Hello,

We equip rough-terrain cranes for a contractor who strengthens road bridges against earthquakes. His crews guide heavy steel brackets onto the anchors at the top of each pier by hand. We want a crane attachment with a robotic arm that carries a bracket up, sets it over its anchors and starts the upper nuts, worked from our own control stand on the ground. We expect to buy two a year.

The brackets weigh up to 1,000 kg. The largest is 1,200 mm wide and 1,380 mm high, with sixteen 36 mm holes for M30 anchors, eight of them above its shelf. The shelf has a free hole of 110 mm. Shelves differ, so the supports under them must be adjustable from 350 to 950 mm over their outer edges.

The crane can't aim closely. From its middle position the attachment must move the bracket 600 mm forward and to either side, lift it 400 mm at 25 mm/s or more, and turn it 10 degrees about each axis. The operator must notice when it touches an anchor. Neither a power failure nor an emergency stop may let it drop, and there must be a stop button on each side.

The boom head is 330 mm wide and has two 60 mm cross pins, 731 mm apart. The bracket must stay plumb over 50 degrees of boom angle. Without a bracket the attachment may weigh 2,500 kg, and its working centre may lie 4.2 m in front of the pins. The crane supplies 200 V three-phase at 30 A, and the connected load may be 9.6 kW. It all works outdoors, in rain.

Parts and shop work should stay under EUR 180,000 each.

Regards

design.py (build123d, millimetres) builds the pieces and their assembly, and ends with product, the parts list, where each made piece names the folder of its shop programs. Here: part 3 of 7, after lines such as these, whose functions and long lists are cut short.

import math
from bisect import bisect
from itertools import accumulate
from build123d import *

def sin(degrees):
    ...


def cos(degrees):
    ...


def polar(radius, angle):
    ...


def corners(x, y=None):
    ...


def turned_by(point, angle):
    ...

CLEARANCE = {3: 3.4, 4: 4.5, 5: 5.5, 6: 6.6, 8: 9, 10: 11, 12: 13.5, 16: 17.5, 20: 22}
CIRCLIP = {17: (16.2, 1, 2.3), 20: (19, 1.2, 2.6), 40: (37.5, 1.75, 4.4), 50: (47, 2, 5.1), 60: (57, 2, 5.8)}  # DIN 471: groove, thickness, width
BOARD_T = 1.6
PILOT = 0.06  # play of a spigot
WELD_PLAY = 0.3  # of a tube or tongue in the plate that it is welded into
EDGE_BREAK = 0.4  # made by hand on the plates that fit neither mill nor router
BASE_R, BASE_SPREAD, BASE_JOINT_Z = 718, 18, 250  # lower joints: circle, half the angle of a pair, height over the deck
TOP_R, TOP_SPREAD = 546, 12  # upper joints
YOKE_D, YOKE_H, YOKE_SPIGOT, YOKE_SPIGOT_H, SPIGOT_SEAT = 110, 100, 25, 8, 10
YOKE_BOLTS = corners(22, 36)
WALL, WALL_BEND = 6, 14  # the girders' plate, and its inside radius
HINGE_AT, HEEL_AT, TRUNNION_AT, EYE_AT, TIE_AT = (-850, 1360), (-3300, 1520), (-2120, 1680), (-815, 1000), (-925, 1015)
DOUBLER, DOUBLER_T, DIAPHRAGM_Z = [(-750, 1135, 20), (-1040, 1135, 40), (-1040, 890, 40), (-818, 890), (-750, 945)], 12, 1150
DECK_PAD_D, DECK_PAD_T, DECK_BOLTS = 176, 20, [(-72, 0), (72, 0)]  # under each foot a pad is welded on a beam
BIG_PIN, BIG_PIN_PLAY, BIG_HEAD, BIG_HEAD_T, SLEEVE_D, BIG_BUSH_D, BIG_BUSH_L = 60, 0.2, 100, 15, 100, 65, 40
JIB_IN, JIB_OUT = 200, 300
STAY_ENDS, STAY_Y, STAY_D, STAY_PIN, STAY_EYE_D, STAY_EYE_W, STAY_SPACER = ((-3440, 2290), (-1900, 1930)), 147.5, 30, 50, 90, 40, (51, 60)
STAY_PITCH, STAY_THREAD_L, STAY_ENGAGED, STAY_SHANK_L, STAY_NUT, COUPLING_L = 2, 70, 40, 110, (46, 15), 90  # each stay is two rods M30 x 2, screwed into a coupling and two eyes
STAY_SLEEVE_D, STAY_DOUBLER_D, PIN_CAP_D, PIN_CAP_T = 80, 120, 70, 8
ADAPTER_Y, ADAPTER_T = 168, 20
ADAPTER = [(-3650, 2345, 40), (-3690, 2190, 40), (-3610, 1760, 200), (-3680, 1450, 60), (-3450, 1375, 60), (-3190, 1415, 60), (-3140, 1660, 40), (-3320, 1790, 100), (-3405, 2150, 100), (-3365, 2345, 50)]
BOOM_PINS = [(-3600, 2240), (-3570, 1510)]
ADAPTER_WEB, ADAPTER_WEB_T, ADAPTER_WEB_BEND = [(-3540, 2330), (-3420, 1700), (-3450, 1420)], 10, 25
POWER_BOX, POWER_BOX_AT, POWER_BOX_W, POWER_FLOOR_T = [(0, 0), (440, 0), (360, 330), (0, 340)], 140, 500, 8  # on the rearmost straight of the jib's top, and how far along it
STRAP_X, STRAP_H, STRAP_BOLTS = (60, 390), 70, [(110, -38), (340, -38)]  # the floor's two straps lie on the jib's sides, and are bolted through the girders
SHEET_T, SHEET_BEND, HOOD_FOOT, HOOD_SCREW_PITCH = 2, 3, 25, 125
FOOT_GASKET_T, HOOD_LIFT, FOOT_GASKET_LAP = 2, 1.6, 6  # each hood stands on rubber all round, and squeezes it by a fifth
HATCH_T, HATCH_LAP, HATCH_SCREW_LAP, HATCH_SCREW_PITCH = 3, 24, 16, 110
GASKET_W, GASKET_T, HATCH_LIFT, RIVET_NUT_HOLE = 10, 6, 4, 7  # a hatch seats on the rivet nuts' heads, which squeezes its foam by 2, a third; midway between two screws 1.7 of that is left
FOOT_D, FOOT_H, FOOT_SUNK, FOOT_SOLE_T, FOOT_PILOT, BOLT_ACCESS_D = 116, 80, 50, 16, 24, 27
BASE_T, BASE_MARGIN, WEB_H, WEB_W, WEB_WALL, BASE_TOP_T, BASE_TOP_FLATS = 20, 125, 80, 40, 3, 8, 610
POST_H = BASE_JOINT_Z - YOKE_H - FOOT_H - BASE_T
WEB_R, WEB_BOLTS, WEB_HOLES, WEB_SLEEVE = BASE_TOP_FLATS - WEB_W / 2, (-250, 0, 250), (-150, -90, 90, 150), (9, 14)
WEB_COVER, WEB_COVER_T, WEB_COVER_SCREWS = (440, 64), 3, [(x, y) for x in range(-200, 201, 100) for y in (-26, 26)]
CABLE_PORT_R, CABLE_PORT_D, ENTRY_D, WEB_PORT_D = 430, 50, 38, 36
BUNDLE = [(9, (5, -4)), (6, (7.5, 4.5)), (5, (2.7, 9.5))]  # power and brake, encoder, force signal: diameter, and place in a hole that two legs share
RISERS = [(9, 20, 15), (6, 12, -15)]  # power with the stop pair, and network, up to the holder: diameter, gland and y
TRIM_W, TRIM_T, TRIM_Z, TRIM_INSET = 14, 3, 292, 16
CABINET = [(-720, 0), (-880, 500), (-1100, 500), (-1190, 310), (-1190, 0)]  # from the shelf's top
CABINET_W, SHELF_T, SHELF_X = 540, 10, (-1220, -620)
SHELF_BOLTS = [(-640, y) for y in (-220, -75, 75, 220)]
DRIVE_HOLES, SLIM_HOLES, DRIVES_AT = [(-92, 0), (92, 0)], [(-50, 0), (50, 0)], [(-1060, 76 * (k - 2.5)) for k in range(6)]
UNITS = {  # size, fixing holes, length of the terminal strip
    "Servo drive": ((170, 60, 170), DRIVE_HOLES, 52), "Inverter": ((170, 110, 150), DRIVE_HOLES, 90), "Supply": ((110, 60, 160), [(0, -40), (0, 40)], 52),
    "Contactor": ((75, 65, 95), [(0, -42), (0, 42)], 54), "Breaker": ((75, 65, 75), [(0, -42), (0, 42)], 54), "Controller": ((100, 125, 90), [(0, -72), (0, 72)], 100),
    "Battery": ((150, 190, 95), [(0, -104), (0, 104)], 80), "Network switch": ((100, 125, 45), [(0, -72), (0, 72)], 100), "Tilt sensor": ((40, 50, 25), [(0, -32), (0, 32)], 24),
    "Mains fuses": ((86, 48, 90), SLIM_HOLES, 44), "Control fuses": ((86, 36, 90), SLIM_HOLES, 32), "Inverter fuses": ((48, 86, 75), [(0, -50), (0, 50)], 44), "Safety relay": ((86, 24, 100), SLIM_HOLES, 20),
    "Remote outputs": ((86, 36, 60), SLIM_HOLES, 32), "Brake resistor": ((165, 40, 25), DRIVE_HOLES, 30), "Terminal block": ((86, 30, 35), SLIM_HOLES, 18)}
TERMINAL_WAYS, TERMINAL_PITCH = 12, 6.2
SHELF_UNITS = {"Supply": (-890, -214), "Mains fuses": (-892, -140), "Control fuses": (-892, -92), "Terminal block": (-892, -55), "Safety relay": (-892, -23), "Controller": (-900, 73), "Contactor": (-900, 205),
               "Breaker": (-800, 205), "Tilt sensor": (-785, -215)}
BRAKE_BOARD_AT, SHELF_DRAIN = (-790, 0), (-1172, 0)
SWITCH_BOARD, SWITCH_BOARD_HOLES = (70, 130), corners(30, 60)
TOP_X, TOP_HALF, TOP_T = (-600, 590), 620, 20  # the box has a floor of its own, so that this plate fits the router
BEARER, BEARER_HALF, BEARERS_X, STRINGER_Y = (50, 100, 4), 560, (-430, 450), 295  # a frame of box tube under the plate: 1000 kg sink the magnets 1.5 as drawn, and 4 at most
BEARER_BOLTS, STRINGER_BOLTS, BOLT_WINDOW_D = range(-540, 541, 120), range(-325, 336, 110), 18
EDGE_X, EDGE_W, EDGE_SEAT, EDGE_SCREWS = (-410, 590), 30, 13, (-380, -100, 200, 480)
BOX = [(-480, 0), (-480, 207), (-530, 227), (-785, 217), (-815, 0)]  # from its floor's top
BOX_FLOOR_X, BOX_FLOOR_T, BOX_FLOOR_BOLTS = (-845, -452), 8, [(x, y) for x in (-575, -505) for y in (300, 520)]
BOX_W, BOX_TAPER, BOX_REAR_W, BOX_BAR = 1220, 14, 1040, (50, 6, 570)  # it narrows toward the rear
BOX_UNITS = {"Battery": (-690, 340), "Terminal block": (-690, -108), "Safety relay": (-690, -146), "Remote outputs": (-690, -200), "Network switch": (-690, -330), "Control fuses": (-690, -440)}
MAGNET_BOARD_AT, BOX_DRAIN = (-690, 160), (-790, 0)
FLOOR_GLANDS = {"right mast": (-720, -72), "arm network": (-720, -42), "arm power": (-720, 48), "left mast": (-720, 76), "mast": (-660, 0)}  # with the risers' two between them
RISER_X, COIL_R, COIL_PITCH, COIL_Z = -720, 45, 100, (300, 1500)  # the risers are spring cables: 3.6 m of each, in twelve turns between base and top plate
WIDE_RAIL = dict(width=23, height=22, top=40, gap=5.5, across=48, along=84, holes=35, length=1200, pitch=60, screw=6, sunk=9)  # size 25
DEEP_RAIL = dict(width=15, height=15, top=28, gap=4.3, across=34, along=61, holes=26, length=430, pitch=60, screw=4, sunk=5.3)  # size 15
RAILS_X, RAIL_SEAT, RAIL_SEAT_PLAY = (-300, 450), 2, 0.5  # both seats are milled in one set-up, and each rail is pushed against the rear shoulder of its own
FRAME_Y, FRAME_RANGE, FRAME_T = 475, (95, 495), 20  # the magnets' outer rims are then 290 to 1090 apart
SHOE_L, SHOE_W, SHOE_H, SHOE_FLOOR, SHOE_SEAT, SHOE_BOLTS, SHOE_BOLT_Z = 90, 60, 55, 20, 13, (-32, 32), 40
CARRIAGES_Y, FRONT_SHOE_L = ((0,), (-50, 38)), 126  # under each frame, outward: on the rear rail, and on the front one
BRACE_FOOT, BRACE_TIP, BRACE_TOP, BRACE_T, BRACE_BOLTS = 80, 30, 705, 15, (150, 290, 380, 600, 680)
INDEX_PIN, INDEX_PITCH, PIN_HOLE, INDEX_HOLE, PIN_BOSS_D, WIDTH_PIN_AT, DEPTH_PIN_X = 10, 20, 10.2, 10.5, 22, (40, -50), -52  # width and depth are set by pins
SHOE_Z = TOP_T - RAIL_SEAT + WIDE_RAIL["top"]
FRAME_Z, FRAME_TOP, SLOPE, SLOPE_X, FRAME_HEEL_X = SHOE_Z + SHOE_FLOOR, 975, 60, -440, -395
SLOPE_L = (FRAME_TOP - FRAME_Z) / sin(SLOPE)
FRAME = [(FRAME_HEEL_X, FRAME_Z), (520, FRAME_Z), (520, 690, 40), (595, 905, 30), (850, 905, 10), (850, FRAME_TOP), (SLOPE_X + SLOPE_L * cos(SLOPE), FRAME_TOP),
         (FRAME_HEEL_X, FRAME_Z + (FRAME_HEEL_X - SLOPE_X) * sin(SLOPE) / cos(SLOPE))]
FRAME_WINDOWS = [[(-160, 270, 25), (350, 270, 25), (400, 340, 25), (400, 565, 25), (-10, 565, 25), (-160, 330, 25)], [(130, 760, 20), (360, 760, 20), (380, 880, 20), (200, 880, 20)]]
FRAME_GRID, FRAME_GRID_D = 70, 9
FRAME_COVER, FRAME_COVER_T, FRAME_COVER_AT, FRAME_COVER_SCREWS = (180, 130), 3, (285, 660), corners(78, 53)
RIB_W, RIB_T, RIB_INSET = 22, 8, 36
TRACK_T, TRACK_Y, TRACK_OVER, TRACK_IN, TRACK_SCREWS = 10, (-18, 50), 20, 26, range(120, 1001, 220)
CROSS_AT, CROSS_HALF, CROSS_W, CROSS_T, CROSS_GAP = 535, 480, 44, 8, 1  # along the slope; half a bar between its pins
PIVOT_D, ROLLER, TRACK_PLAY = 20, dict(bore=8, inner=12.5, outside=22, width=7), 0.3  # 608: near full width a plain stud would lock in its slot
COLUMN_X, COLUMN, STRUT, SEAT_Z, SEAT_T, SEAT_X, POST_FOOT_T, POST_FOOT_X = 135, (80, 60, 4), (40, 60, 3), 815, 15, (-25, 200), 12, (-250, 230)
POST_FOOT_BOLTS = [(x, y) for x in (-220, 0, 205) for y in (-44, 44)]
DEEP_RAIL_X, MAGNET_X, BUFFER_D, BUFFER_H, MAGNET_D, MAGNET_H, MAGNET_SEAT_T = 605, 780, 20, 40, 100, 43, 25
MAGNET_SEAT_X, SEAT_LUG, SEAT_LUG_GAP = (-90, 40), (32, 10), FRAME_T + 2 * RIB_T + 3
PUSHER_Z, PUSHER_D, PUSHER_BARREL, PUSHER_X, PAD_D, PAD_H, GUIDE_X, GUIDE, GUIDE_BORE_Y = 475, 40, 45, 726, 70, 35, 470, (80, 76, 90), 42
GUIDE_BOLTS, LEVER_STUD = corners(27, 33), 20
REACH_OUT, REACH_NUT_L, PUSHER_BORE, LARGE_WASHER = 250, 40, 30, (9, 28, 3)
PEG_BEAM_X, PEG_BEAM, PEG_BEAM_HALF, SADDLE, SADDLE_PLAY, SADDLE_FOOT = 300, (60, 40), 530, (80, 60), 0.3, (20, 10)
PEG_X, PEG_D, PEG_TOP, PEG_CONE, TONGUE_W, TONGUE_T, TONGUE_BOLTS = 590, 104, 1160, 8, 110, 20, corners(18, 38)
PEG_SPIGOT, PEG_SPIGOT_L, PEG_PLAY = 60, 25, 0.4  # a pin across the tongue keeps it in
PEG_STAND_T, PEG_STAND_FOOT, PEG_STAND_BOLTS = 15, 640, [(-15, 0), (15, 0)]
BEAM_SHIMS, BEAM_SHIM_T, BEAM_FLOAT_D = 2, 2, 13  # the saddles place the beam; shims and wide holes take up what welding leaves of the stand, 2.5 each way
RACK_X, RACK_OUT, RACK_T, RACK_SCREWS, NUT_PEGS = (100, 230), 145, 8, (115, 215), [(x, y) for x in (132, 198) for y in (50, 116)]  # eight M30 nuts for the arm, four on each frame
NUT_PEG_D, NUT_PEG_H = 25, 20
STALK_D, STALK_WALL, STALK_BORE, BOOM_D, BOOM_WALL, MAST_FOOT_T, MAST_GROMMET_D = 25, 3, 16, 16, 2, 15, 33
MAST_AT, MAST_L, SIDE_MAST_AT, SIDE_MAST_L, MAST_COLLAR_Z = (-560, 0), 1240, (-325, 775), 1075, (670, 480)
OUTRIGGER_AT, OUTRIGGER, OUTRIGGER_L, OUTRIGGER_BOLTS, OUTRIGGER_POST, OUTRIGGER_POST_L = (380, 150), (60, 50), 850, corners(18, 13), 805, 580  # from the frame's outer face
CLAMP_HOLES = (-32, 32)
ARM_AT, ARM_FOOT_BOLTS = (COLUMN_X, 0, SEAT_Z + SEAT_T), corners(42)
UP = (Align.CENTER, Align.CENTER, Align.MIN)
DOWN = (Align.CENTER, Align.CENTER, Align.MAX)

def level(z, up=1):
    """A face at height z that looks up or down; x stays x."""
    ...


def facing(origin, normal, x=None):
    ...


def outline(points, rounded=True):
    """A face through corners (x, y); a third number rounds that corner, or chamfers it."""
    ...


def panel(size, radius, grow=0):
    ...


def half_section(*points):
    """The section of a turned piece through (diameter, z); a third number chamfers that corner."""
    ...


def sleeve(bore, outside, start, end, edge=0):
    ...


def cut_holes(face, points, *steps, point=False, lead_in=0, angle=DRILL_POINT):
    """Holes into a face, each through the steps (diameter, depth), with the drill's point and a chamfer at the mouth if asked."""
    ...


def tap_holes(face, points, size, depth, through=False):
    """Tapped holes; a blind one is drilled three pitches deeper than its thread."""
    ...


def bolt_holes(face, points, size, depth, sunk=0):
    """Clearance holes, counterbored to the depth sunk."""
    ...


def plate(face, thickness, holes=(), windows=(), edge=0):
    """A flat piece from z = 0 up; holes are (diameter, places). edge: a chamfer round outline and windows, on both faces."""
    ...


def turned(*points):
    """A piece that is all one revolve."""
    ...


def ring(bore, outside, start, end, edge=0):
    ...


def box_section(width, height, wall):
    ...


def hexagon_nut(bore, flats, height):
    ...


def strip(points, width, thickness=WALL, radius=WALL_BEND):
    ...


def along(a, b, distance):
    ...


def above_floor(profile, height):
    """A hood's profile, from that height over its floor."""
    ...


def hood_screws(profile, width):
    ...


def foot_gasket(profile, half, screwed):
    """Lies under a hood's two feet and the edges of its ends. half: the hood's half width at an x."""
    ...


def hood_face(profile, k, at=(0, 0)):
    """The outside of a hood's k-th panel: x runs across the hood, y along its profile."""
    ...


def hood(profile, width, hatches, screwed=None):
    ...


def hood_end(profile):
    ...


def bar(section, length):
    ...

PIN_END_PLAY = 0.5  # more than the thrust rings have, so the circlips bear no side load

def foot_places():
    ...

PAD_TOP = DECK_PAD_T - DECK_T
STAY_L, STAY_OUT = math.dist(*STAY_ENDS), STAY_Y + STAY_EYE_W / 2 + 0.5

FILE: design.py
def make_stay_eye():
    """The shank runs along x. Half turns of the eyes make both stays as long as each other."""
    with BuildPart() as eye:
        with BuildSketch() as shape:
            Circle(STAY_EYE_D / 2)
            Rectangle(STAY_SHANK_L, STAY_NUT[0], align=(Align.MIN, Align.CENTER))
            fillet([v for v in shape.vertices() if abs(v.Y) > 1 and v.X < STAY_EYE_D / 2], 20)
        extrude(amount=STAY_EYE_W / 2, both=True)
        for up in (1, -1):
            cut_holes(level(up * STAY_EYE_W / 2, up), [(0, 0)], (STAY_PIN + 0.1, STAY_EYE_W / 2), lead_in=1)
        cut_holes(facing((STAY_SHANK_L, 0, 0), (1, 0, 0)), [(0, 0)], (STAY_D, STAY_ENGAGED + 4 * STAY_PITCH), (STAY_D - STAY_PITCH, STAY_ENGAGED + 8 * STAY_PITCH))
    return eye.part


STAY_IN, STAY_SLEEVE_OUT, ADAPTER_OUT = STAY_Y - STAY_EYE_W / 2, JIB_OUT + 10, ADAPTER_Y + ADAPTER_T


def make_stay_sleeve():
    return ring(STAY_PIN + 0.2, STAY_SLEEVE_D, STAY_OUT, STAY_SLEEVE_OUT, 1)


def make_stay_doubler():
    """Spreads the stay's pull into the girder's inner wall."""
    return plate(Face(Wire.make_circle(STAY_DOUBLER_D / 2)), DOUBLER_T, [(STAY_SLEEVE_D + WELD_PLAY, [(0, 0)])])


def make_anchor_pin():
    """Bright bar with a circlip at each end. Carries both stays, and lies in both cheeks of the adapter."""
    groove, clip, _ = CIRCLIP[STAY_PIN]
    seat = ADAPTER_OUT + 0.5
    end = [(STAY_PIN, seat), (groove, seat), (groove, seat + clip + 0.25), (STAY_PIN, seat + clip + 0.25), (STAY_PIN, seat + 10, 2), (0, seat + 10)]
    return turned(*[(p[0], -p[1], *p[2:]) for p in end[::-1]], *end)


def make_stay_spacer():
    return ring(*STAY_SPACER, 0.5 - STAY_IN, STAY_IN - 0.5)


STAY_PIN_END = STAY_SLEEVE_OUT + PIN_END_PLAY


def make_stay_pin():
    """Bright bar through both girders and both eyes, so that it is borne at both ends."""
    with BuildPart() as pin:
        Cylinder(STAY_PIN / 2, 2 * STAY_PIN_END)
        for up in (1, -1):
            tap_holes(level(up * STAY_PIN_END, up), [(0, 0)], 12, 26)
    return pin.part


def make_pin_cap():
    return plate(Face(Wire.make_circle(PIN_CAP_D / 2)), PIN_CAP_T, [(CLEARANCE[12], [(0, 0)])])


def make_adapter_cheek():
    return plate(outline(ADAPTER), ADAPTER_T, [(BIG_PIN + 0.3, [HEEL_AT, *BOOM_PINS]), (STAY_PIN + 0.3, [STAY_ENDS[0]])], edge=EDGE_BREAK)


def make_adapter_web():
    return strip(ADAPTER_WEB, 2 * ADAPTER_Y, ADAPTER_WEB_T, ADAPTER_WEB_BEND)


POWER_HOOD = [POWER_BOX[k] for k in (1, 2, 3, 0)]
INVERTERS_AT, RESISTORS_AT, MAIN_BREAKER_AT, POWER_FUSES_AT, SOCKET_AT = [(150, -110), (150, 110)], [(150, -205), (150, 205)], (288, 160), (285, -155), (80, 250)
HANDLE_AT, HANDLE_SCREWS, HANDLE_SHAFT, HANDLE_ENGAGED, POWER_DRAIN = (MAIN_BREAKER_AT[0], 45), [(-28, 0), (28, 0)], 8, 10, (20, 0)
POWER_GLANDS, SIGNAL_GLANDS = ([(x, y) for y in (-66, -22, 22, 66)] for x in (350, 300))
POWER_UNITS = [*(("Inverter", at) for at in INVERTERS_AT), *(("Brake resistor", at) for at in RESISTORS_AT), ("Breaker", MAIN_BREAKER_AT), ("Inverter fuses", POWER_FUSES_AT)]
POWER_HATCHES, POWER_EARTH = [("Power lid", hood_face(POWER_HOOD, 1, (0, 180)))], ((262, 0), hood_face(POWER_HOOD, 2, (200, 140)))  # earth studs: in the floor, and in the hood


def around(centre, offsets):
    return [(centre[0] + x, centre[1] + y) for x, y in offsets]


def unit_screws(units):
    return [hole for piece, at in units for hole in around(at, UNITS[piece][1])]


def make_power_floor():
    shape = outline([(POWER_BOX[1][0] / 2 + x, y, 5) for x, y in corners(POWER_BOX[1][0] / 2 + HOOD_FOOT + 3, POWER_BOX_W / 2 + 10)])
    shape += Pos(sum(STRAP_X) / 2, 0) * panel((STRAP_X[1] - STRAP_X[0], 2 * JIB_OUT), 0)
    return plate(shape, POWER_FLOOR_T, [(5, hood_screws(POWER_HOOD, POWER_BOX_W) + unit_screws(POWER_UNITS) + [POWER_EARTH[0]]), (20, POWER_GLANDS), (12, [*SIGNAL_GLANDS, POWER_DRAIN])])


def make_floor_strap():
    """Bolted to the jib first, and welded to the floor there."""
    rear, front = STRAP_X
    return plate(outline([(rear, -STRAP_H, 20), (front, -STRAP_H, 20), (front, POWER_FLOOR_T), (rear, POWER_FLOOR_T)]), WALL, [(CLEARANCE[8], STRAP_BOLTS)])


def make_power_gasket():
    return foot_gasket(POWER_HOOD, lambda x: POWER_BOX_W / 2, POWER_BOX_W)


def make_power_hood():
    with BuildPart() as piece:
        add(hood(POWER_HOOD, POWER_BOX_W, POWER_HATCHES))
        bolt_holes(POWER_EARTH[1], [(0, 0)], 5, SHEET_T)
    return piece.part


def make_power_end():
    return plate(hood_end(POWER_HOOD), SHEET_T, [(20.2, [SOCKET_AT])])


def make_breaker_end():
    """The power box's left end, with the main breaker's handle."""
    return plate(hood_end(POWER_HOOD), SHEET_T, [(20.2, [SOCKET_AT]), (HANDLE_SHAFT + 4, [HANDLE_AT]), (RIVET_NUT_HOLE, around(HANDLE_AT, HANDLE_SCREWS))])


ON_NUTS_T = HATCH_LIFT + HATCH_T


def over_rivet_nuts(points):
    """Holes in a flange that lies on the sheet with its own seal, and takes the nuts' heads in."""
    cut_holes(level(0, -1), [(x, -y) for x, y in points], (10.5, HATCH_LIFT + 0.5), (CLEARANCE[5], ON_NUTS_T))

def make_breaker_handle():
    """Switches the main breaker, and resets it, with the box shut. Base, knob and round shaft as one"""
    reach = POWER_BOX_W / 2 + SHEET_T - MAIN_BREAKER_AT[1] - UNITS["Breaker"][0][1] / 2 + HANDLE_ENGAGED
    with BuildPart() as handle:
        extrude(panel((72, 48), 6), ON_NUTS_T)
        revolve(half_section((0, -reach), (HANDLE_SHAFT, -reach, 1), (HANDLE_SHAFT, ON_NUTS_T), (40, ON_NUTS_T), (40, 16, 1), (0, 16)), Axis.Z)
        extrude(level(16) * panel((10, 46), 4), 16)
        over_rivet_nuts(HANDLE_SCREWS)
    return handle.part


def panel_socket():
    with BuildPart() as socket:
        revolve(half_section((0, -16), (17, -16), (17, -10), (20, -10), (20, 0), (29, 0), (29, 4), (23, 4), (23, 24, 1), (19, 24), (19, 8), (0, 8)), Axis.Z)
        with Locations((9, 0, 8)):
            Box(3, 3, 16, align=UP)  # key
    return socket.part


def make_supply_socket():
    return panel_socket()


def make_network_socket():
    return panel_socket()


def grommet(hole, wall):
    bore, rim = hole - 8, hole + 7
    return turned((bore, -wall - 3), (rim - 3, -wall - 3, 1), (rim - 3, -wall), (hole, -wall), (hole, 0), (rim, 0), (rim, 3, 1), (bore, 3))


def make_cable_entry():
    """A closed grommet: its diaphragm is pierced for the six cables of two legs, and grips each."""
    with BuildPart() as entry:
        add(grommet(ENTRY_D, SHEET_T))
        Cylinder(ENTRY_D / 2, SHEET_T, align=DOWN)
        for d, (across, up) in BUNDLE:
            cut_holes(level(0), [(side * across, up) for side in (1, -1)], (d, SHEET_T))
    return entry.part


def make_web_grommet():
    return grommet(WEB_PORT_D, WEB_WALL)


def make_port_grommet():
    return grommet(CABLE_PORT_D, BASE_TOP_T)


def make_mast_grommet():
    return grommet(MAST_GROMMET_D, SHEET_T)


# ---------------------------------------------------------------- Base


def hexagon(short, long, radius):
    """Three-cornered with cut corners: the short sides, at that distance from the centre, face 0, 120 and 240 degrees."""
    half = (2 * long - short) / math.sqrt(3)
    return outline([(*turned_by((short, side * half), angle), radius) for angle in (0, 120, 240) for side in (-1, 1)])


def yoke_bolts(centres_and_pairs, pattern=YOKE_BOLTS):
    return [(x + dx, y + dy) for (x, y), pair in centres_and_pairs for dx, dy in (turned_by(p, pair + 90) for p in pattern)]


BASE_SEATS = [(p, 120 * ((k + 1) // 2)) for k, p in enumerate(foot_places())]
BASE_BOLTS = [turned_by((WEB_R, y), 60 * k) for k in range(6) for y in WEB_BOLTS]
CABLE_PORTS = [polar(CABLE_PORT_R, angle) for angle in (0, 120, 240)]


def make_foot():
    """Its pilot drops into a deck pad; two screws hold it from above."""
    sole, spigot = PAD_TOP + FOOT_SOLE_T, YOKE_SPIGOT - PILOT
    with BuildPart() as foot:
        revolve(half_section((0, PAD_TOP - YOKE_SPIGOT_H), (FOOT_PILOT, PAD_TOP - YOKE_SPIGOT_H, 3), (FOOT_PILOT, PAD_TOP), (DECK_PAD_D, PAD_TOP, 1), (DECK_PAD_D, sole, 2), (FOOT_D, sole), (FOOT_D, FOOT_H, 2),
                             (spigot, FOOT_H), (spigot, FOOT_H + YOKE_SPIGOT_H, 1), (0, FOOT_H + YOKE_SPIGOT_H)), Axis.Z)
        bolt_holes(level(PAD_TOP, -1), YOKE_BOLTS, 12, FOOT_H - PAD_TOP, FOOT_SUNK - PAD_TOP)
        bolt_holes(level(sole), DECK_BOLTS, 16, FOOT_SOLE_T)
    return foot.part


def make_joint_post():
    with BuildPart() as post:
        revolve(half_section((0, -YOKE_SPIGOT_H), (YOKE_SPIGOT - PILOT, -YOKE_SPIGOT_H, 1), (YOKE_SPIGOT - PILOT, 0), (YOKE_D, 0, 1), (YOKE_D, POST_H, 1), (YOKE_SPIGOT, POST_H, 0.5), (YOKE_SPIGOT, POST_H - SPIGOT_SEAT), (0, POST_H - SPIGOT_SEAT)), Axis.Z)
        bolt_holes(level(POST_H), YOKE_BOLTS, 12, POST_H)
    return post.part


def make_base_plate():
    shape = hexagon(BASE_R * cos(BASE_SPREAD) + BASE_MARGIN, BASE_R * cos(60 - BASE_SPREAD) + BASE_MARGIN, 40)
    windows = [outline([(*turned_by(p, 60 * k), 40) for p in ((130, 0), (520, -225), (520, 225))]) for k in range(6)]
    return plate(shape, BASE_T, [(YOKE_SPIGOT, foot_places()), (CLEARANCE[12], yoke_bolts(BASE_SEATS)), (BOLT_ACCESS_D, yoke_bolts(BASE_SEATS, DECK_BOLTS)), (8, BASE_BOLTS + SHELF_BOLTS)], windows, EDGE_BREAK)


WEB_L = 2 * WEB_R * sin(30) / cos(30) - 0.6
WEB_FACE = facing((WEB_W / 2, 0, 0), (1, 0, 0), (0, 0, 1))


def make_base_web():
    """Along z, mitred; x is its width, y its height."""
    with BuildPart() as web:
        extrude(box_section(WEB_W, WEB_H, WEB_WALL), WEB_L, both=True)
        for side in (1, -1):
            split(bisect_by=Plane((0, 0, side * WEB_L / 2), z_dir=(-sin(30), 0, side * cos(30))), keep=Keep.BOTTOM)
        cut_holes(facing((0, WEB_H / 2, 0), (0, 1, 0)), [(0, z) for z in WEB_BOLTS], (WEB_SLEEVE[1] + 0.5, WEB_H))
        cut_holes(facing((WEB_W / 2, 0, 0), (1, 0, 0)), [(0, z) for z in WEB_HOLES], (WEB_PORT_D, WEB_W))
        tap_holes(WEB_FACE, WEB_COVER_SCREWS, 4, WEB_WALL, through=True)
    return web.part


def make_web_cover():
    """Closes the cable holes of the five webs that don't face the cabinet."""
    return plate(panel(WEB_COVER, 5), WEB_COVER_T, [(CLEARANCE[4], WEB_COVER_SCREWS)])


def make_web_sleeve():
    """Keeps a screw from crushing the web"""
    return ring(*WEB_SLEEVE, 0, WEB_H)


def make_base_cover():
    return plate(hexagon(BASE_TOP_FLATS, BASE_TOP_FLATS, 10), BASE_TOP_T, [(CLEARANCE[8], BASE_BOLTS), (CABLE_PORT_D, CABLE_PORTS), *((gland, [(0, y)]) for _, gland, y in RISERS)], edge=EDGE_BREAK)


ON_SHELF = [*(("Servo drive", at) for at in DRIVES_AT), *SHELF_UNITS.items()]
CABINET_HATCHES, CABINET_EARTH = [("Hatch", hood_face(CABINET, k, (0, s))) for k, s in ((0, 290), (3, 145))], ((-815, 110), hood_face(CABINET, 3, (245, 80)))
SHELF_TAPPED = hood_screws(CABINET, CABINET_W) + unit_screws(ON_SHELF) + [CABINET_EARTH[0]]


def make_shelf():
    shape = outline([((SHELF_X[0] + SHELF_X[1]) / 2 + x, y, 10) for x, y in corners((SHELF_X[1] - SHELF_X[0]) / 2, CABINET_W / 2 + 10)])
    return plate(shape, SHELF_T, [(CLEARANCE[8], SHELF_BOLTS), (5, SHELF_TAPPED), (3, around(BRAKE_BOARD_AT, SWITCH_BOARD_HOLES)), (12, [SHELF_DRAIN])])


PORT_HEIGHT, RISER_HOLE = 42, WEB_HOLES[1]
CABINET_PORTS = [(y, PORT_HEIGHT) for y in WEB_HOLES if y != RISER_HOLE]
CABINET_FRONT = hood_face(CABINET, 0)
STOP_AT, INLET_AT, OUTLET_AT = (-940, 400), (-1040, 400), (-1090, 400)
TRIM_LINE = [(CABINET[-1][0] + TRIM_INSET, TRIM_Z), *((x - TRIM_INSET, z) for x, z in (above_floor(CABINET, height)[0] for height in (TRIM_Z, 30)))]
TRIM_SCREWS = [along(*TRIM_LINE[:2], 15), TRIM_LINE[1], along(TRIM_LINE[2], TRIM_LINE[1], 15)]
REAR_TRIM_FACE, REAR_TRIM_SCREWS = hood_face(CABINET, 3, (0, CABINET[3][1] - TRIM_Z)), [(side * (CABINET_W / 2 - 2 * TRIM_INSET), 0) for side in (1, -1)]
FAN_AT, FAN_W, FAN_T, FAN_BORE, FAN_HOLES, VENT_W, VENT_PITCH = (-1060, 170), 120, 25, 116, corners(52.5), 6, 10
COWL, COWL_SLOPE, COWL_WALL, COWL_FLANGE, COWL_SCREWS, MAT_D, MAT_T = (140, 160, 45), 16, 2, (180, 170), corners(80, 50), 124, 12


def make_cabinet_hood():
    with BuildPart() as piece:
        add(hood(CABINET, CABINET_W, CABINET_HATCHES))
        bolt_holes(CABINET_EARTH[1], [(0, 0)], 5, SHEET_T)
        cut_holes(CABINET_FRONT, CABINET_PORTS, (ENTRY_D, SHEET_T))
        for _, gland, y in RISERS:
            cut_holes(CABINET_FRONT, [(RISER_HOLE + y, PORT_HEIGHT)], (gland + 0.2, SHEET_T))
        bolt_holes(REAR_TRIM_FACE, REAR_TRIM_SCREWS, 4, SHEET_T)
    return piece.part


def make_cabinet_gasket():
    return foot_gasket(CABINET, lambda x: CABINET_W / 2, CABINET_W)


def band_along(line, width, radius):
    """A flat band whose middle runs through the points."""
    ways = [(Vector(*b) - Vector(*a)).normalized() for a, b in zip(line, line[1:])]
    sides = [Vector(-come.Y - go.Y, come.X + go.X) / (1 + come.dot(go)) for come, go in zip([ways[0], *ways], [*ways, ways[-1]])]
    left, right = ([(*tuple(Vector(*p) + n * way * width / 2)[:2], radius) for p, n in zip(line, sides)] for way in (1, -1))
    return outline(left + right[::-1])


def make_side_trim():
    return plate(band_along(TRIM_LINE, TRIM_W, 3), TRIM_T, [(CLEARANCE[4], TRIM_SCREWS)])


def make_rear_trim():
    return plate(panel((CABINET_W - 2 * TRIM_INSET, TRIM_W), 3), TRIM_T, [(CLEARANCE[4], REAR_TRIM_SCREWS)])


def make_cabinet_side():
    """Each side carries a stop button, two glands and a fan behind a filter and a cowl: supply and air enter on the left; the network enters on the right, and the air leaves."""
    with BuildSketch() as vents:
        for rise in range(-5 * VENT_PITCH, 5 * VENT_PITCH + 1, VENT_PITCH):
            with Locations((FAN_AT[0], FAN_AT[1] + rise)):
                SlotOverall(round(2 * math.sqrt((FAN_BORE / 2 - 1) ** 2 - rise**2)), VENT_W)
    return plate(hood_end(CABINET), SHEET_T, [(22.3, [STOP_AT]), (20.2, [INLET_AT]), (12.2, [OUTLET_AT]), (CLEARANCE[4], around(FAN_AT, FAN_HOLES) + TRIM_SCREWS),
                                              (RIVET_NUT_HOLE, around(FAN_AT, COWL_SCREWS))], vents.faces())


def make_vent_cowl():
    """Open at the bottom only; y is up. A basket holds the mat against the slots, and comes off with it."""
    width, height, depth = COWL
    side_view = lambda wall, low: Plane.YZ * outline([(low, 0), (height / 2 - wall, 0), (height / 2 - wall - COWL_SLOPE, depth - wall, 8 - wall), (low, depth - wall)])
    with BuildPart() as cowl:
        extrude(side_view(0, -height / 2), width / 2, both=True)
        extrude(panel(COWL_FLANGE, 8), ON_NUTS_T)
        extrude(side_view(COWL_WALL, -height / 2), width / 2 - COWL_WALL, both=True, mode=Mode.SUBTRACT)
        revolve(sleeve(MAT_D, MAT_D + 2 * COWL_WALL, 0, MAT_T + COWL_WALL), Axis.Z)
        with Locations((0, 0, MAT_T)):
            for size in ((width - COWL_WALL, 5), (5, MAT_D + COWL_WALL)):
                Box(*size, COWL_WALL, align=UP)
        over_rivet_nuts(COWL_SCREWS)
    return cowl.part


def make_filter_mat():
    return ring(0, MAT_D, 0, MAT_T)


def make_fan():
    """Frame, hub and blades as one"""
    with BuildPart() as fan:
        add(plate(panel((FAN_W, FAN_W), 7), FAN_T, [(FAN_BORE, [(0, 0)]), (4.3, FAN_HOLES)]))
        Cylinder(21, FAN_T, align=UP)
        for turn in (0, 90):
            Box(FAN_W - 2, 4, 3, rotation=(0, 0, turn), align=UP)  # struts
        with Locations(*[Rot(0, 0, 360 * k / 7) * Pos(36, 0, 14) for k in range(7)]):
            Box(38, 24, 1.5, rotation=(35, 0, 0))
    return fan.part


def terminal(piece, at, y=0):
    """A place on a unit's terminal strip."""
    length, _, height = UNITS[piece][0]
    return at[0] + length / 2 - 14, at[1] + y, height + 12


def cased_unit(piece):
    """A bought unit on a foot plate, with its terminal strip on top; holes take M5."""
    size, holes, terminals = UNITS[piece]
    with BuildPart() as unit:
        Box(*size, align=UP)
        chamfer(unit.edges().filter_by(Axis.Z), 3)
        Box(*(max(s, *(2 * abs(h[k]) + 14 for h in holes)) for k, s in enumerate(size[:2])), 3, align=UP)
        bolt_holes(level(3), holes, 5, 3)
        with Locations(terminal(piece, (0, 0))):
            Box(18, terminals, 12, align=DOWN)
    return unit.part


def make_servo_drive():
    length, _, height = UNITS["Servo drive"][0]
    with BuildPart() as drive:
        add(cased_unit("Servo drive"))
        with Locations(*[(-length / 2, y, 3) for y in range(-20, 21, 10)]):
            Box(60, 5, height, align=UP, mode=Mode.SUBTRACT)  # fins
    return drive.part


def make_inverter():
    return cased_unit("Inverter")


def make_supply():
    return cased_unit("Supply")


def make_contactor():
    return cased_unit("Contactor")


def make_breaker():
    """The socket in its side takes a handle's shaft."""
    with BuildPart() as breaker:
        add(cased_unit("Breaker"))
        cut_holes(facing((0, UNITS["Breaker"][0][1] / 2, HANDLE_AT[1]), (0, 1, 0)), [(0, 0)], (HANDLE_SHAFT + 0.2, HANDLE_ENGAGED + 2), lead_in=1)
    return breaker.part


def way_of(at, k, side):
    """One of the two screw clamps of the terminal block's k-th way."""
    (_, _, height), _, apart = UNITS["Terminal block"]
    return at[0] + TERMINAL_PITCH * (k - (TERMINAL_WAYS - 1) / 2), at[1] + side * apart / 2, height


def make_terminal_block():
    (length, width, height), holes, _ = UNITS["Terminal block"]
    with BuildPart() as block:
        add(plate(panel((2 * holes[1][0] + 14, width), 0), 3, [(CLEARANCE[5], holes)]))
        Box(length, width, height - 10, align=UP)
        with GridLocations(TERMINAL_PITCH, 0, TERMINAL_WAYS, 1):
            Box(TERMINAL_PITCH - 0.4, width, height, align=UP)
    return block.part


def make_controller():
    return cased_unit("Controller")


def make_battery():
    return cased_unit("Battery")


def make_network_switch():
    return cased_unit("Network switch")


def make_tilt_sensor():
    return cased_unit("Tilt sensor")


def make_mains_fuses():
    return cased_unit("Mains fuses")


def make_control_fuses():
    return cased_unit("Control fuses")


def make_inverter_fuses():
    return cased_unit("Inverter fuses")


def make_safety_relay():
    return cased_unit("Safety relay")


def make_remote_outputs():
    return cased_unit("Remote outputs")


def make_brake_resistor():
    return cased_unit("Brake resistor")


def make_switch_board():
    return plate(outline([(*p, 3) for p in corners(SWITCH_BOARD[0] / 2, SWITCH_BOARD[1] / 2)]), BOARD_T, [(3.2, SWITCH_BOARD_HOLES)])


def make_stop_button():
    return turned((0, -47), (21, -47), (21, -13), (22, -13), (22, 0), (29.5, 0), (29.5, 11), (20, 11), (20, 20), (40, 20, 1), (40, 39, 6), (0, 39))


def make_stop_nut():
    return ring(22, 29, -6, 0, 0.5)


def make_gland_nut():
    return hexagon_nut(20, 26, -6)


def make_small_gland_nut():
    return hexagon_nut(12, 17, -4)


# ---------------------------------------------------------------- Top plate and holder

TOP_SEATS = [(polar(TOP_R, pair - side * TOP_SPREAD), pair) for pair in (60, 180, 300) for side in (1, -1)]


def rail_holes(rail):
    count = int(rail["length"] // rail["pitch"])
    return [rail["pitch"] * (k - (count - 1) / 2) for k in range(count)]


MAST_FOOT_BOLTS = [(SIDE_MAST_AT[0], TOP_HALF - y) for y in (20, 70)]
BOX_TAPPED = hood_screws(BOX, BOX_REAR_W) + unit_screws(BOX_UNITS.items())
MAST_BOLTS, REAR_SEATS = around(MAST_AT, [(0, y) for y in CLAMP_HOLES]), TOP_SEATS[2:4]
RISER_CLAMP_X = -30
BOTH = lambda points: [(x, side * y) for side in (1, -1) for x, y in points]
WIDTH_HOLES = BOTH([(RAILS_X[1] + WIDTH_PIN_AT[0], y + WIDTH_PIN_AT[1]) for y in range(FRAME_RANGE[0], FRAME_RANGE[1] + 1, INDEX_PITCH)])


def box_half(x):
    return BOX_W / 2 + (x - BOX[0][0]) * sin(BOX_TAPER) / cos(BOX_TAPER)


STRINGER_X = (BEARERS_X[0] + BEARER[0] / 2, BEARERS_X[1] - BEARER[0] / 2)
BEARER_SCREWS = [(x, y) for x in BEARERS_X for y in BEARER_BOLTS] + BOTH([(x, STRINGER_Y) for x in STRINGER_BOLTS])


def make_top_plate():
    side = [(TOP_X[0], box_half(TOP_X[0]), 10), (BOX_FLOOR_X[1], TOP_HALF), (TOP_X[1], TOP_HALF, 10)]
    windows = [outline([(x, way * y, 40) for x, y in ((-240, 90), (320, 90), (320, 260), (-240, 260))]) for way in (1, -1)]
    holes = [(YOKE_SPIGOT, [p for p, _ in TOP_SEATS]), (CLEARANCE[12], yoke_bolts(TOP_SEATS)), (6, [(x, y) for x in RAILS_X for y in rail_holes(WIDE_RAIL)] + MAST_BOLTS + [(RISER_CLAMP_X, 0)]),
             (8, POST_FOOT_BOLTS + BOTH(MAST_FOOT_BOLTS) + BOTH(BOX_FLOOR_BOLTS)), (10, BEARER_SCREWS), (STALK_BORE, [MAST_AT, ARM_AT[:2]]), (INDEX_HOLE, WIDTH_HOLES)]
    with BuildPart() as top:
        add(plate(outline(side + [(x, -y, *rest) for x, y, *rest in side[::-1]]), TOP_T, holes, windows))
        with Locations(*[(x + RAIL_SEAT_PLAY / 2, 0, TOP_T) for x in RAILS_X]):
            Box(WIDE_RAIL["width"] + RAIL_SEAT_PLAY, 2 * TOP_HALF, RAIL_SEAT, align=DOWN, mode=Mode.SUBTRACT)
        for way in (1, -1):
            tap_holes(facing((0, way * TOP_HALF, TOP_T / 2), (0, way, 0)), [(x, 0) for x in EDGE_SCREWS], 6, 16)
    return top.part


def frame_tube(start, end, bolts):
    """Along z; its +y wall lies against the plate, and the screws go in through windows in the other."""
    _, height, wall = BEARER
    with BuildPart() as tube:
        extrude(level(start) * box_section(*BEARER), end - start)
        cut_holes(facing((0, -height / 2, 0), (0, -1, 0)), [(0, z) for z in bolts], (BOLT_WINDOW_D, 2 * wall), (CLEARANCE[10], height))
    return tube.part


def make_bearer():
    with BuildPart() as bearer:
        add(frame_tube(-BEARER_HALF, BEARER_HALF, BEARER_BOLTS))
        tap_holes(facing((0, -BEARER[1] / 2, 0), (0, -1, 0)), [(0, 0)], 6, BEARER[2], through=True)  # for the risers' clamp
    return bearer.part


def make_stringer():
    return frame_tube(*STRINGER_X, STRINGER_BOLTS)


def make_box_floor():
    """Lies on the top plate, under the heads of the rear yokes' screws."""
    shape = outline([(x, side * (box_half(x) + FOOT_GASKET_LAP + 2), 10) for x, side in ((BOX_FLOOR_X[0], -1), (BOX_FLOOR_X[1], -1), (BOX_FLOOR_X[1], 1), (BOX_FLOOR_X[0], 1))])
    return plate(shape, BOX_FLOOR_T, [(CLEARANCE[12], yoke_bolts(REAR_SEATS)), (CLEARANCE[8], BOTH(BOX_FLOOR_BOLTS)), (CLEARANCE[6], MAST_BOLTS), (STALK_BORE, [MAST_AT]), (5, BOX_TAPPED),
                                      (3, around(MAGNET_BOARD_AT, SWITCH_BOARD_HOLES)), (12, [*FLOOR_GLANDS.values(), BOX_DRAIN]), *((gland, [(RISER_X, y)]) for _, gland, y in RISERS)])


def make_box_gasket():
    return foot_gasket(BOX, box_half, BOX_REAR_W)


def make_edge_bar():
    with BuildPart() as edge:
        with Locations((sum(EDGE_X) / 2, 0, 0)):
            Box(EDGE_X[1] - EDGE_X[0], TOP_T, EDGE_W, align=UP)
        bolt_holes(level(EDGE_W), [(x, 0) for x in EDGE_SCREWS], 6, EDGE_W, EDGE_W - EDGE_SEAT)
    return edge.part


BOX_FRONT, BOX_LID, MAST_PORT = hood_face(BOX, 0), hood_face(BOX, 1), hood_face(BOX, 2, (0, BOX[2][0] - MAST_AT[0]))
BOX_BAR_AT, BOX_BAR_SCREWS = math.dist(*BOX[1:3]) / 2, (70, 550)
BOX_HATCHES, BOX_PORTS = [("Hatch", hood_face(BOX, 2, (side * 280, 128))) for side in (1, -1)], [(side * 550, z) for side in (1, -1) for z in (140, 110, 80)]


def make_box_hood():
    with BuildPart() as piece:
        add(hood(BOX, 2 * BOX_W, BOX_HATCHES, BOX_REAR_W))
        extrude(outline([(x, side * box_half(x)) for x, side in ((0, -1), (0, 1), (2 * BOX[0][0], 1), (2 * BOX[0][0], -1))]), BOX_W, mode=Mode.INTERSECT)
        bolt_holes(BOX_LID, [(side * y, BOX_BAR_AT) for y in BOX_BAR_SCREWS for side in (1, -1)], 5, SHEET_T)
        cut_holes(MAST_PORT, [(0, 0)], (MAST_GROMMET_D, SHEET_T))
        cut_holes(BOX_FRONT, BOX_PORTS, (12.2, SHEET_T))
    return piece.part


def make_box_end():
    return plate(hood_end([((x - BOX[0][0]) / cos(BOX_TAPER), z) for x, z in BOX]), SHEET_T)


def make_box_bar():
    width, thickness, length = BOX_BAR
    return plate(outline([(sum(BOX_BAR_SCREWS) / 2 + x, y, 4) for x, y in corners(length / 2, width / 2)]), thickness, [(CLEARANCE[5], [(x, 0) for x in BOX_BAR_SCREWS])])


def rail_section(rail, play=0):
    half, height = rail["width"] / 2 + play, rail["height"]
    right = [(half, 0), (half, 0.3 * height), (0.72 * half, 0.45 * height), (0.72 * half, 0.62 * height), (half, 0.78 * height), (half, height + play)]
    return outline(right + [(-y, z) for y, z in right[::-1]])


def profile_rail(rail):
    with BuildPart() as piece:
        extrude(Plane.YZ * rail_section(rail), rail["length"] / 2, both=True)
        bolt_holes(level(rail["height"]), [(x, 0) for x in rail_holes(rail)], rail["screw"], rail["height"], rail["sunk"])
    return piece.part


def carriage(rail):
    with BuildPart() as piece:
        with Locations((0, 0, rail["gap"])):
            Box(rail["along"], rail["across"], rail["top"] - rail["gap"], align=UP)
        extrude(Plane.YZ * rail_section(rail, 0.05), rail["along"], both=True, mode=Mode.SUBTRACT)
        cut_holes(level(rail["top"]), corners(rail["holes"] / 2), (rail["screw"], rail["screw"] + 2))
    return piece.part


def make_width_rail():
    return profile_rail(WIDE_RAIL)


def make_width_carriage():
    return carriage(WIDE_RAIL)


def make_depth_rail():
    return profile_rail(DEEP_RAIL)


def make_depth_carriage():
    return carriage(DEEP_RAIL)


def make_end_stop():
    return turned((0, -12), (6, -12, 0.6), (6, 0), (BUFFER_D, 0), (BUFFER_D, BUFFER_H, 1), (0, BUFFER_H))


def shoe_screws(carriages):
    return [hole for y in carriages for hole in around((0, y), corners(WIDE_RAIL["holes"] / 2))]


def make_rear_shoe():
    """Stands on a carriage; the frame is screwed against its upright. y points outward."""
    with BuildPart() as shoe:
        extrude(panel((SHOE_L, SHOE_W), 3), SHOE_FLOOR)
        extrude(Pos(0, (SHOE_W + FRAME_T) / 4) * panel((SHOE_L, (SHOE_W - FRAME_T) / 2), 3), SHOE_H)
        bolt_holes(level(SHOE_H), shoe_screws(CARRIAGES_Y[0]), 6, SHOE_H, SHOE_H - SHOE_SEAT)
        bolt_holes(facing((0, SHOE_W / 2, SHOE_BOLT_Z), (0, 1, 0)), [(x, 0) for x in SHOE_BOLTS], 8, SHOE_W / 2)
    return shoe.part


def make_front_shoe():
    """Spans two carriages, which take the frame's side load as a couple. It has a hole for the pin's boss at each end, to serve left and right."""
    inner, outer = (y + side * WIDE_RAIL["along"] / 2 for y, side in zip(CARRIAGES_Y[1], (-1, 1)))
    x, y = WIDTH_PIN_AT
    with BuildPart() as shoe:
        add(plate(Pos(0, (inner + outer) / 2) * panel((FRONT_SHOE_L, outer - inner), 6), SHOE_FLOOR, [(PIN_BOSS_D, [(x, y), (-x, y)])]))
        bolt_holes(level(SHOE_FLOOR), shoe_screws(CARRIAGES_Y[1]), 6, SHOE_FLOOR, SHOE_FLOOR - SHOE_SEAT)
    return shoe.part


def make_frame_brace():
    """Welded on the front shoe; stiffens the frame against side loads. x points inward from the frame, y up."""
    height = BRACE_TOP - FRAME_Z
    with BuildPart() as brace:
        extrude(outline([(0, 0), (BRACE_FOOT, 0), (BRACE_FOOT, BRACE_FOOT), (BRACE_TIP, height, 10), (0, height)]), BRACE_T)
        tap_holes(facing((0, -FRAME_Z, BRACE_T / 2), (-1, 0, 0)), [(z, 0) for z in BRACE_BOLTS], 8, 18)
    return brace.part


def make_pin_boss():
    """Leads the pin down to the top plate."""
    return ring(PIN_HOLE, PIN_BOSS_D - WELD_PLAY, TOP_T + 2 - FRAME_Z, 0)


def detent_pin(grip):
    """The sprung ball near its tip isn't drawn"""
    with BuildPart() as pin:
        revolve(half_section((0, -grip - 9.5), (INDEX_PIN, -grip - 9.5, 1.5), (INDEX_PIN, 0), (14, 0), (14, 3), (0, 3)), Axis.Z)
        Box(5, 8.6, 13, align=UP)
        with Locations((0, 0, 21.5)):
            Torus(11.5, 1, rotation=(90, 0, 0))
    return pin.part


def make_width_pin():
    return detent_pin(80)


def make_depth_pin():
    return detent_pin(60)


def make_peg_pin():
    return detent_pin(TONGUE_W)


def on_slope(distance, above=0):
    return SLOPE_X + distance * cos(SLOPE) - above * sin(SLOPE), FRAME_Z + distance * sin(SLOPE) + above * cos(SLOPE)


RIB_LINE = [on_slope(130, -RIB_INSET), on_slope(SLOPE_L - RIB_INSET * sin(SLOPE / 2) / cos(SLOPE / 2), -RIB_INSET), (840, FRAME_TOP - RIB_INSET)]
RIB_SCREWS = [along(*RIB_LINE[:2], 25), along(*RIB_LINE[:2], 470), along(*RIB_LINE[1:], 50), along(*RIB_LINE[1:], 715)]
DEPTH_STOPS = [DEEP_RAIL_X + side * (DEEP_RAIL["length"] + BUFFER_D) / 2 for side in (-1, 1)]
DEPTH_RANGE = [DEEP_RAIL_X - MAGNET_X + side * DEEP_RAIL["length"] / 2 - end for side, end in zip((-1, 1), MAGNET_SEAT_X)]
DEPTH_HOLES = [(MAGNET_X + DEPTH_PIN_X + x, FRAME_TOP - RIB_INSET) for x in range(0, round(DEPTH_RANGE[0]) - 1, -INDEX_PITCH)]
FRAME_TAPPED = around((GUIDE_X, PUSHER_Z), GUIDE_BOLTS) + [(RAILS_X[0] + x, SHOE_Z + SHOE_BOLT_Z) for x in SHOE_BOLTS]
BRACE_HOLES, OUTRIGGER_HOLES, COVER_HOLES = [(RAILS_X[1], z) for z in BRACE_BOLTS], around(OUTRIGGER_AT, OUTRIGGER_BOLTS), around(FRAME_COVER_AT, FRAME_COVER_SCREWS)
SADDLE_SCREWS = [PEG_BEAM_X + side * (SADDLE[0] + SADDLE_FOOT[0]) / 2 for side in (-1, 1)]
SLOPE_FACE = Plane((SLOPE_X, 0, FRAME_Z), x_dir=(cos(SLOPE), 0, sin(SLOPE)), z_dir=(-sin(SLOPE), 0, cos(SLOPE)))


def frame_grid():
    """Fixing holes for stops and cameras, wherever the plate has room."""
    face = outline(FRAME).cut(*map(outline, FRAME_WINDOWS))
    taken = FRAME_TAPPED + BRACE_HOLES + OUTRIGGER_HOLES + COVER_HOLES + DEPTH_HOLES
    spots = [(x, z) for x in range(-290, 800, FRAME_GRID) for z in range(150, FRAME_TOP - 50, FRAME_GRID)]
    return [(x, z) for x, z in spots if face.is_inside((x, z, 0)) and min(e.distance_to((x, z, 0)) for e in face.edges()) > 22 and min(math.dist((x, z), p) for p in taken) > 35
            and (x - SLOPE_X) * sin(SLOPE) - (z - FRAME_Z) * cos(SLOPE) > RIB_INSET + RIB_W]

def make_side_frame():
    """x and y are the holder's x and z. Its top and bottom edges are milled parallel, as seats for rail and shoes."""
    holes = [(FRAME_GRID_D, frame_grid()), (CLEARANCE[8], BRACE_HOLES + OUTRIGGER_HOLES), (8, FRAME_TAPPED), (5, COVER_HOLES), (CLEARANCE[6], RIB_SCREWS), (INDEX_HOLE, DEPTH_HOLES)]
    top = facing((0, FRAME_TOP, FRAME_T / 2), (0, 1, 0))
    with BuildPart() as frame:
        add(plate(outline(FRAME), FRAME_T, holes, map(outline, FRAME_WINDOWS)))
        tap_holes(top, [(DEEP_RAIL_X + x, 0) for x in rail_holes(DEEP_RAIL)], 4, 12)
        tap_holes(top, [(x, 0) for x in (*DEPTH_STOPS, *SADDLE_SCREWS, *RACK_SCREWS)], 6, 14)
        tap_holes(Plane((SLOPE_X, FRAME_Z, FRAME_T / 2), x_dir=(cos(SLOPE), sin(SLOPE), 0), z_dir=(-sin(SLOPE), cos(SLOPE), 0)), [(s, 0) for s in TRACK_SCREWS], 6, 14)
    return frame.part


def make_frame_rib():
    return plate(band_along(RIB_LINE, RIB_W, 4), RIB_T, [(CLEARANCE[6], RIB_SCREWS), (INDEX_HOLE + 0.5, DEPTH_HOLES)])


def make_frame_cover():
    return plate(panel(FRAME_COVER, 5), FRAME_COVER_T, [(CLEARANCE[5], FRAME_COVER_SCREWS)])


def make_nut_rack():
    """y points outward from the frame; for the other frame it is turned over."""
    shape = outline([(RACK_X[0], -FRAME_T / 2), (RACK_X[1], -FRAME_T / 2), (RACK_X[1], RACK_OUT, 20), (RACK_X[0], RACK_OUT, 20)])
    return plate(shape, RACK_T, [(CLEARANCE[6], [(x, 0) for x in RACK_SCREWS]), (8, NUT_PEGS)])


def make_nut_peg():
    return turned((0, -RACK_T), (8, -RACK_T, 0.8), (8, -2.5), (6, -2.5), (6, 0), (NUT_PEG_D, 0), (NUT_PEG_D, NUT_PEG_H, 3), (0, NUT_PEG_H))


PEG_BEAM_Z = FRAME_TOP + SADDLE[1] / 2  # its middle
PEG_BEAM_LOW, TONGUE_Z = PEG_BEAM_Z - PEG_BEAM[1] / 2, PEG_BEAM_Z + PEG_BEAM[1] / 2
PEG_STAND_TOP = PEG_BEAM_LOW - BEAM_SHIMS * BEAM_SHIM_T


def make_saddle():
    """x and y are the holder's x and z, from the beam's middle. A pin through it and the beam takes the peg's side load to the frame."""
    (half, top), (foot, thickness) = (v / 2 for v in SADDLE), SADDLE_FOOT
    right = [(half + foot, -top), (half + foot, thickness - top), (half, thickness - top), (half, top, 4)]
    with BuildPart() as saddle:
        add(plate(outline(right + [(-x, *rest) for x, *rest in right[::-1]]), FRAME_T, windows=[panel([v + 2 * SADDLE_PLAY for v in PEG_BEAM], 0)]))
        cut_holes(facing((half, 0, FRAME_T / 2), (1, 0, 0)), [(0, 0)], (PIN_HOLE, SADDLE[0]))
        bolt_holes(facing((0, thickness - top, FRAME_T / 2), (0, 1, 0)), [(x - PEG_BEAM_X, 0) for x in SADDLE_SCREWS], 6, thickness)
    return saddle.part


def make_peg_beam():
    """Along y, from its middle."""
    width, height = PEG_BEAM
    with BuildPart() as beam:
        Box(width, 2 * PEG_BEAM_HALF, height)
        cut_holes(facing((width / 2, 0, 0), (1, 0, 0)), [(side * y, 0) for y in range(FRAME_RANGE[0], FRAME_RANGE[1] + 1, INDEX_PITCH) for side in (1, -1)], (INDEX_HOLE, width))
        tap_holes(level(height / 2), TONGUE_BOLTS, 10, 24)
        cut_holes(level(height / 2), PEG_STAND_BOLTS, (BEAM_FLOAT_D, height))
    return beam.part


def make_beam_shim():
    """The pack is made up, from these and thinner ones, to the gap that is left once the beam is pinned in its saddles."""
    return plate(panel((PEG_BEAM[0], 25), 3), BEAM_SHIM_T, [(CLEARANCE[8], PEG_STAND_BOLTS)])


def make_large_washer():
    bore, outside, thickness = LARGE_WASHER
    return ring(bore, outside, 0, thickness)


def make_peg_tongue():
    """From the beam's middle. The screws that hold the beam on its stand pass through it."""
    shape = outline([(-PEG_BEAM[0] / 2, -TONGUE_W / 2, 5), *((PEG_X - PEG_BEAM_X + TONGUE_W / 2, side * TONGUE_W / 2, TONGUE_W / 2) for side in (-1, 1)), (-PEG_BEAM[0] / 2, TONGUE_W / 2, 5)])
    with BuildPart() as tongue:
        add(plate(shape, TONGUE_T, [(CLEARANCE[10], TONGUE_BOLTS), (BEAM_FLOAT_D, PEG_STAND_BOLTS), (PEG_SPIGOT, [(PEG_X - PEG_BEAM_X, 0)])]))
        cut_holes(facing((PEG_X - PEG_BEAM_X, TONGUE_W / 2, TONGUE_T / 2), (0, 1, 0)), [(0, 0)], (PIN_HOLE, TONGUE_W))
    return tongue.part


def make_peg():
    """From the tongue's top. At 18 degrees of tilt, 1000 kg press on it with 3 kN."""
    height, spigot = PEG_TOP - TONGUE_Z - TONGUE_T, PEG_SPIGOT - PEG_PLAY
    with BuildPart() as peg:
        revolve(half_section((0, -PEG_SPIGOT_L), (spigot, -PEG_SPIGOT_L, 2), (spigot, 0), (PEG_D, 0, 1), (PEG_D, height - 3 * PEG_CONE), (PEG_D - 2 * PEG_CONE, height), (0, height)), Axis.Z)
        cut_holes(facing((0, PEG_SPIGOT / 2, -TONGUE_T / 2), (0, 1, 0)), [(0, 0)], (INDEX_HOLE, PEG_SPIGOT))
    return peg.part


def make_peg_stand():
    """Welded to the column; keeps the beam in the middle while the width is set. x and y are the holder's x and z."""
    face, rear, front = COLUMN_X + COLUMN[0] / 2, PEG_BEAM_X - PEG_BEAM[0] / 2, PEG_BEAM_X + PEG_BEAM[0] / 2
    with BuildPart() as stand:
        extrude(outline([(face, PEG_STAND_FOOT), (front, PEG_BEAM_LOW - PEG_BEAM[0], 40), (front, PEG_STAND_TOP), (rear, PEG_STAND_TOP), (rear, PEG_BEAM_LOW - PEG_BEAM[1], 20), (SEAT_X[1] + 2, SEAT_Z), (face, SEAT_Z)]), PEG_STAND_T)
        tap_holes(facing((PEG_BEAM_X, PEG_STAND_TOP, PEG_STAND_T / 2), (0, 1, 0)), PEG_STAND_BOLTS, 8, 28)
    return stand.part


def cross_reach(frame_y):
    """How far up and down the slope the ends of the cross lie."""
    return math.sqrt(CROSS_HALF**2 - (frame_y - TRACK_IN) ** 2)


def make_track():
    """Lies on a frame's sloping back; y points inward. The ends of its slots stop the width setting."""
    far, near = map(cross_reach, FRAME_RANGE)
    with BuildSketch() as slots:
        with Locations(*[(CROSS_AT + side * (far + near) / 2, TRACK_IN) for side in (1, -1)]):
            SlotCenterToCenter(far - near, ROLLER["outside"] + TRACK_PLAY)
    return plate(outline([(15, TRACK_Y[0], 5), (SLOPE_L + TRACK_OVER, TRACK_Y[0], 5), (SLOPE_L + TRACK_OVER, TRACK_Y[1], 5), (15, TRACK_Y[1], 5)]), TRACK_T, [(CLEARANCE[6], [(s, 0) for s in TRACK_SCREWS])], slots.faces())


def make_cross_bar():
    with BuildSketch() as shape:
        SlotCenterToCenter(2 * CROSS_HALF, CROSS_W)
    return plate(shape.sketch, CROSS_T, [(PIVOT_D, [(0, 0)]), (CLEARANCE[8], [(-CROSS_HALF, 0), (CROSS_HALF, 0)])])


CROSS_Z = TRACK_T + 8  # over the heads of the tracks' screws
SPACER_L = CROSS_T + CROSS_GAP  # one under the lower bar, two under the upper


def make_roller_spacer():
    return ring(CLEARANCE[8], ROLLER["inner"] - 0.5, 0, SPACER_L)


def make_roller_inner_ring():
    return ring(ROLLER["bore"], ROLLER["inner"], 0, ROLLER["width"])


def make_roller_outer_ring():
    return ring(ROLLER["inner"] + 0.1, ROLLER["outside"], 0, ROLLER["width"], 0.3)


def make_roller_washer():
    """Keeps the screw's head off the bearing's seal."""
    return ring(ROLLER["bore"] + 0.1, ROLLER["inner"] - 0.5, 0, 1)


PIVOT_L = 2 * CROSS_T + CROSS_GAP + 0.6


def make_cross_pivot():
    with BuildPart() as pivot:
        revolve(half_section((0, -20), (12, -20, 1), (12, -3), (9.5, -3), (9.5, 0), (PIVOT_D - 0.06, 0), (PIVOT_D - 0.06, PIVOT_L), (30, PIVOT_L), (30, PIVOT_L + 8, 1), (0, PIVOT_L + 8)), Axis.Z)
        Box(24, 40, 100, mode=Mode.INTERSECT)  # spanner flats
    return pivot.part


def make_cross_washer():
    return ring(PIVOT_D + 0.3, 30, 0, CROSS_GAP)


def make_pivot_boss():
    return turned((12, 0), (36, 0), (36, CROSS_Z + 8, 1), (12, CROSS_Z + 8))


POST_Z = TOP_T + POST_FOOT_T
STRUT_TOP = -8  # the centre strut's back, over the frames' slope


def make_post_foot():
    return plate(outline([(sum(POST_FOOT_X) / 2 + x, y, 6) for x, y in corners((POST_FOOT_X[1] - POST_FOOT_X[0]) / 2, 60)]), POST_FOOT_T, [(CLEARANCE[8], POST_FOOT_BOLTS), (STALK_BORE, [ARM_AT[:2]])])


def make_column():
    return bar(box_section(*COLUMN), SEAT_Z - POST_Z)


def strut_end(z):
    """Where the centre strut's middle line meets a level, along the slope."""
    return (z - on_slope(0, STRUT_TOP - STRUT[0] / 2)[1]) / sin(SLOPE)


STRUT_L = strut_end(SEAT_Z) - strut_end(POST_Z + 60)


def make_centre_strut():
    """Along z from its foot, x toward its back; both ends are cut level."""
    with BuildPart() as strut:
        extrude(box_section(*STRUT), 2 * STRUT_L, both=True)
        for z, keep in ((0, Keep.TOP), (STRUT_L, Keep.BOTTOM)):
            split(bisect_by=Plane((0, 0, z), z_dir=(cos(SLOPE), 0, sin(SLOPE))), keep=keep)
    return strut.part


SILL_X = (-455, COLUMN_X - COLUMN[0] / 2)


def make_centre_sill():
    return bar(box_section(*STRUT), SILL_X[1] - SILL_X[0])
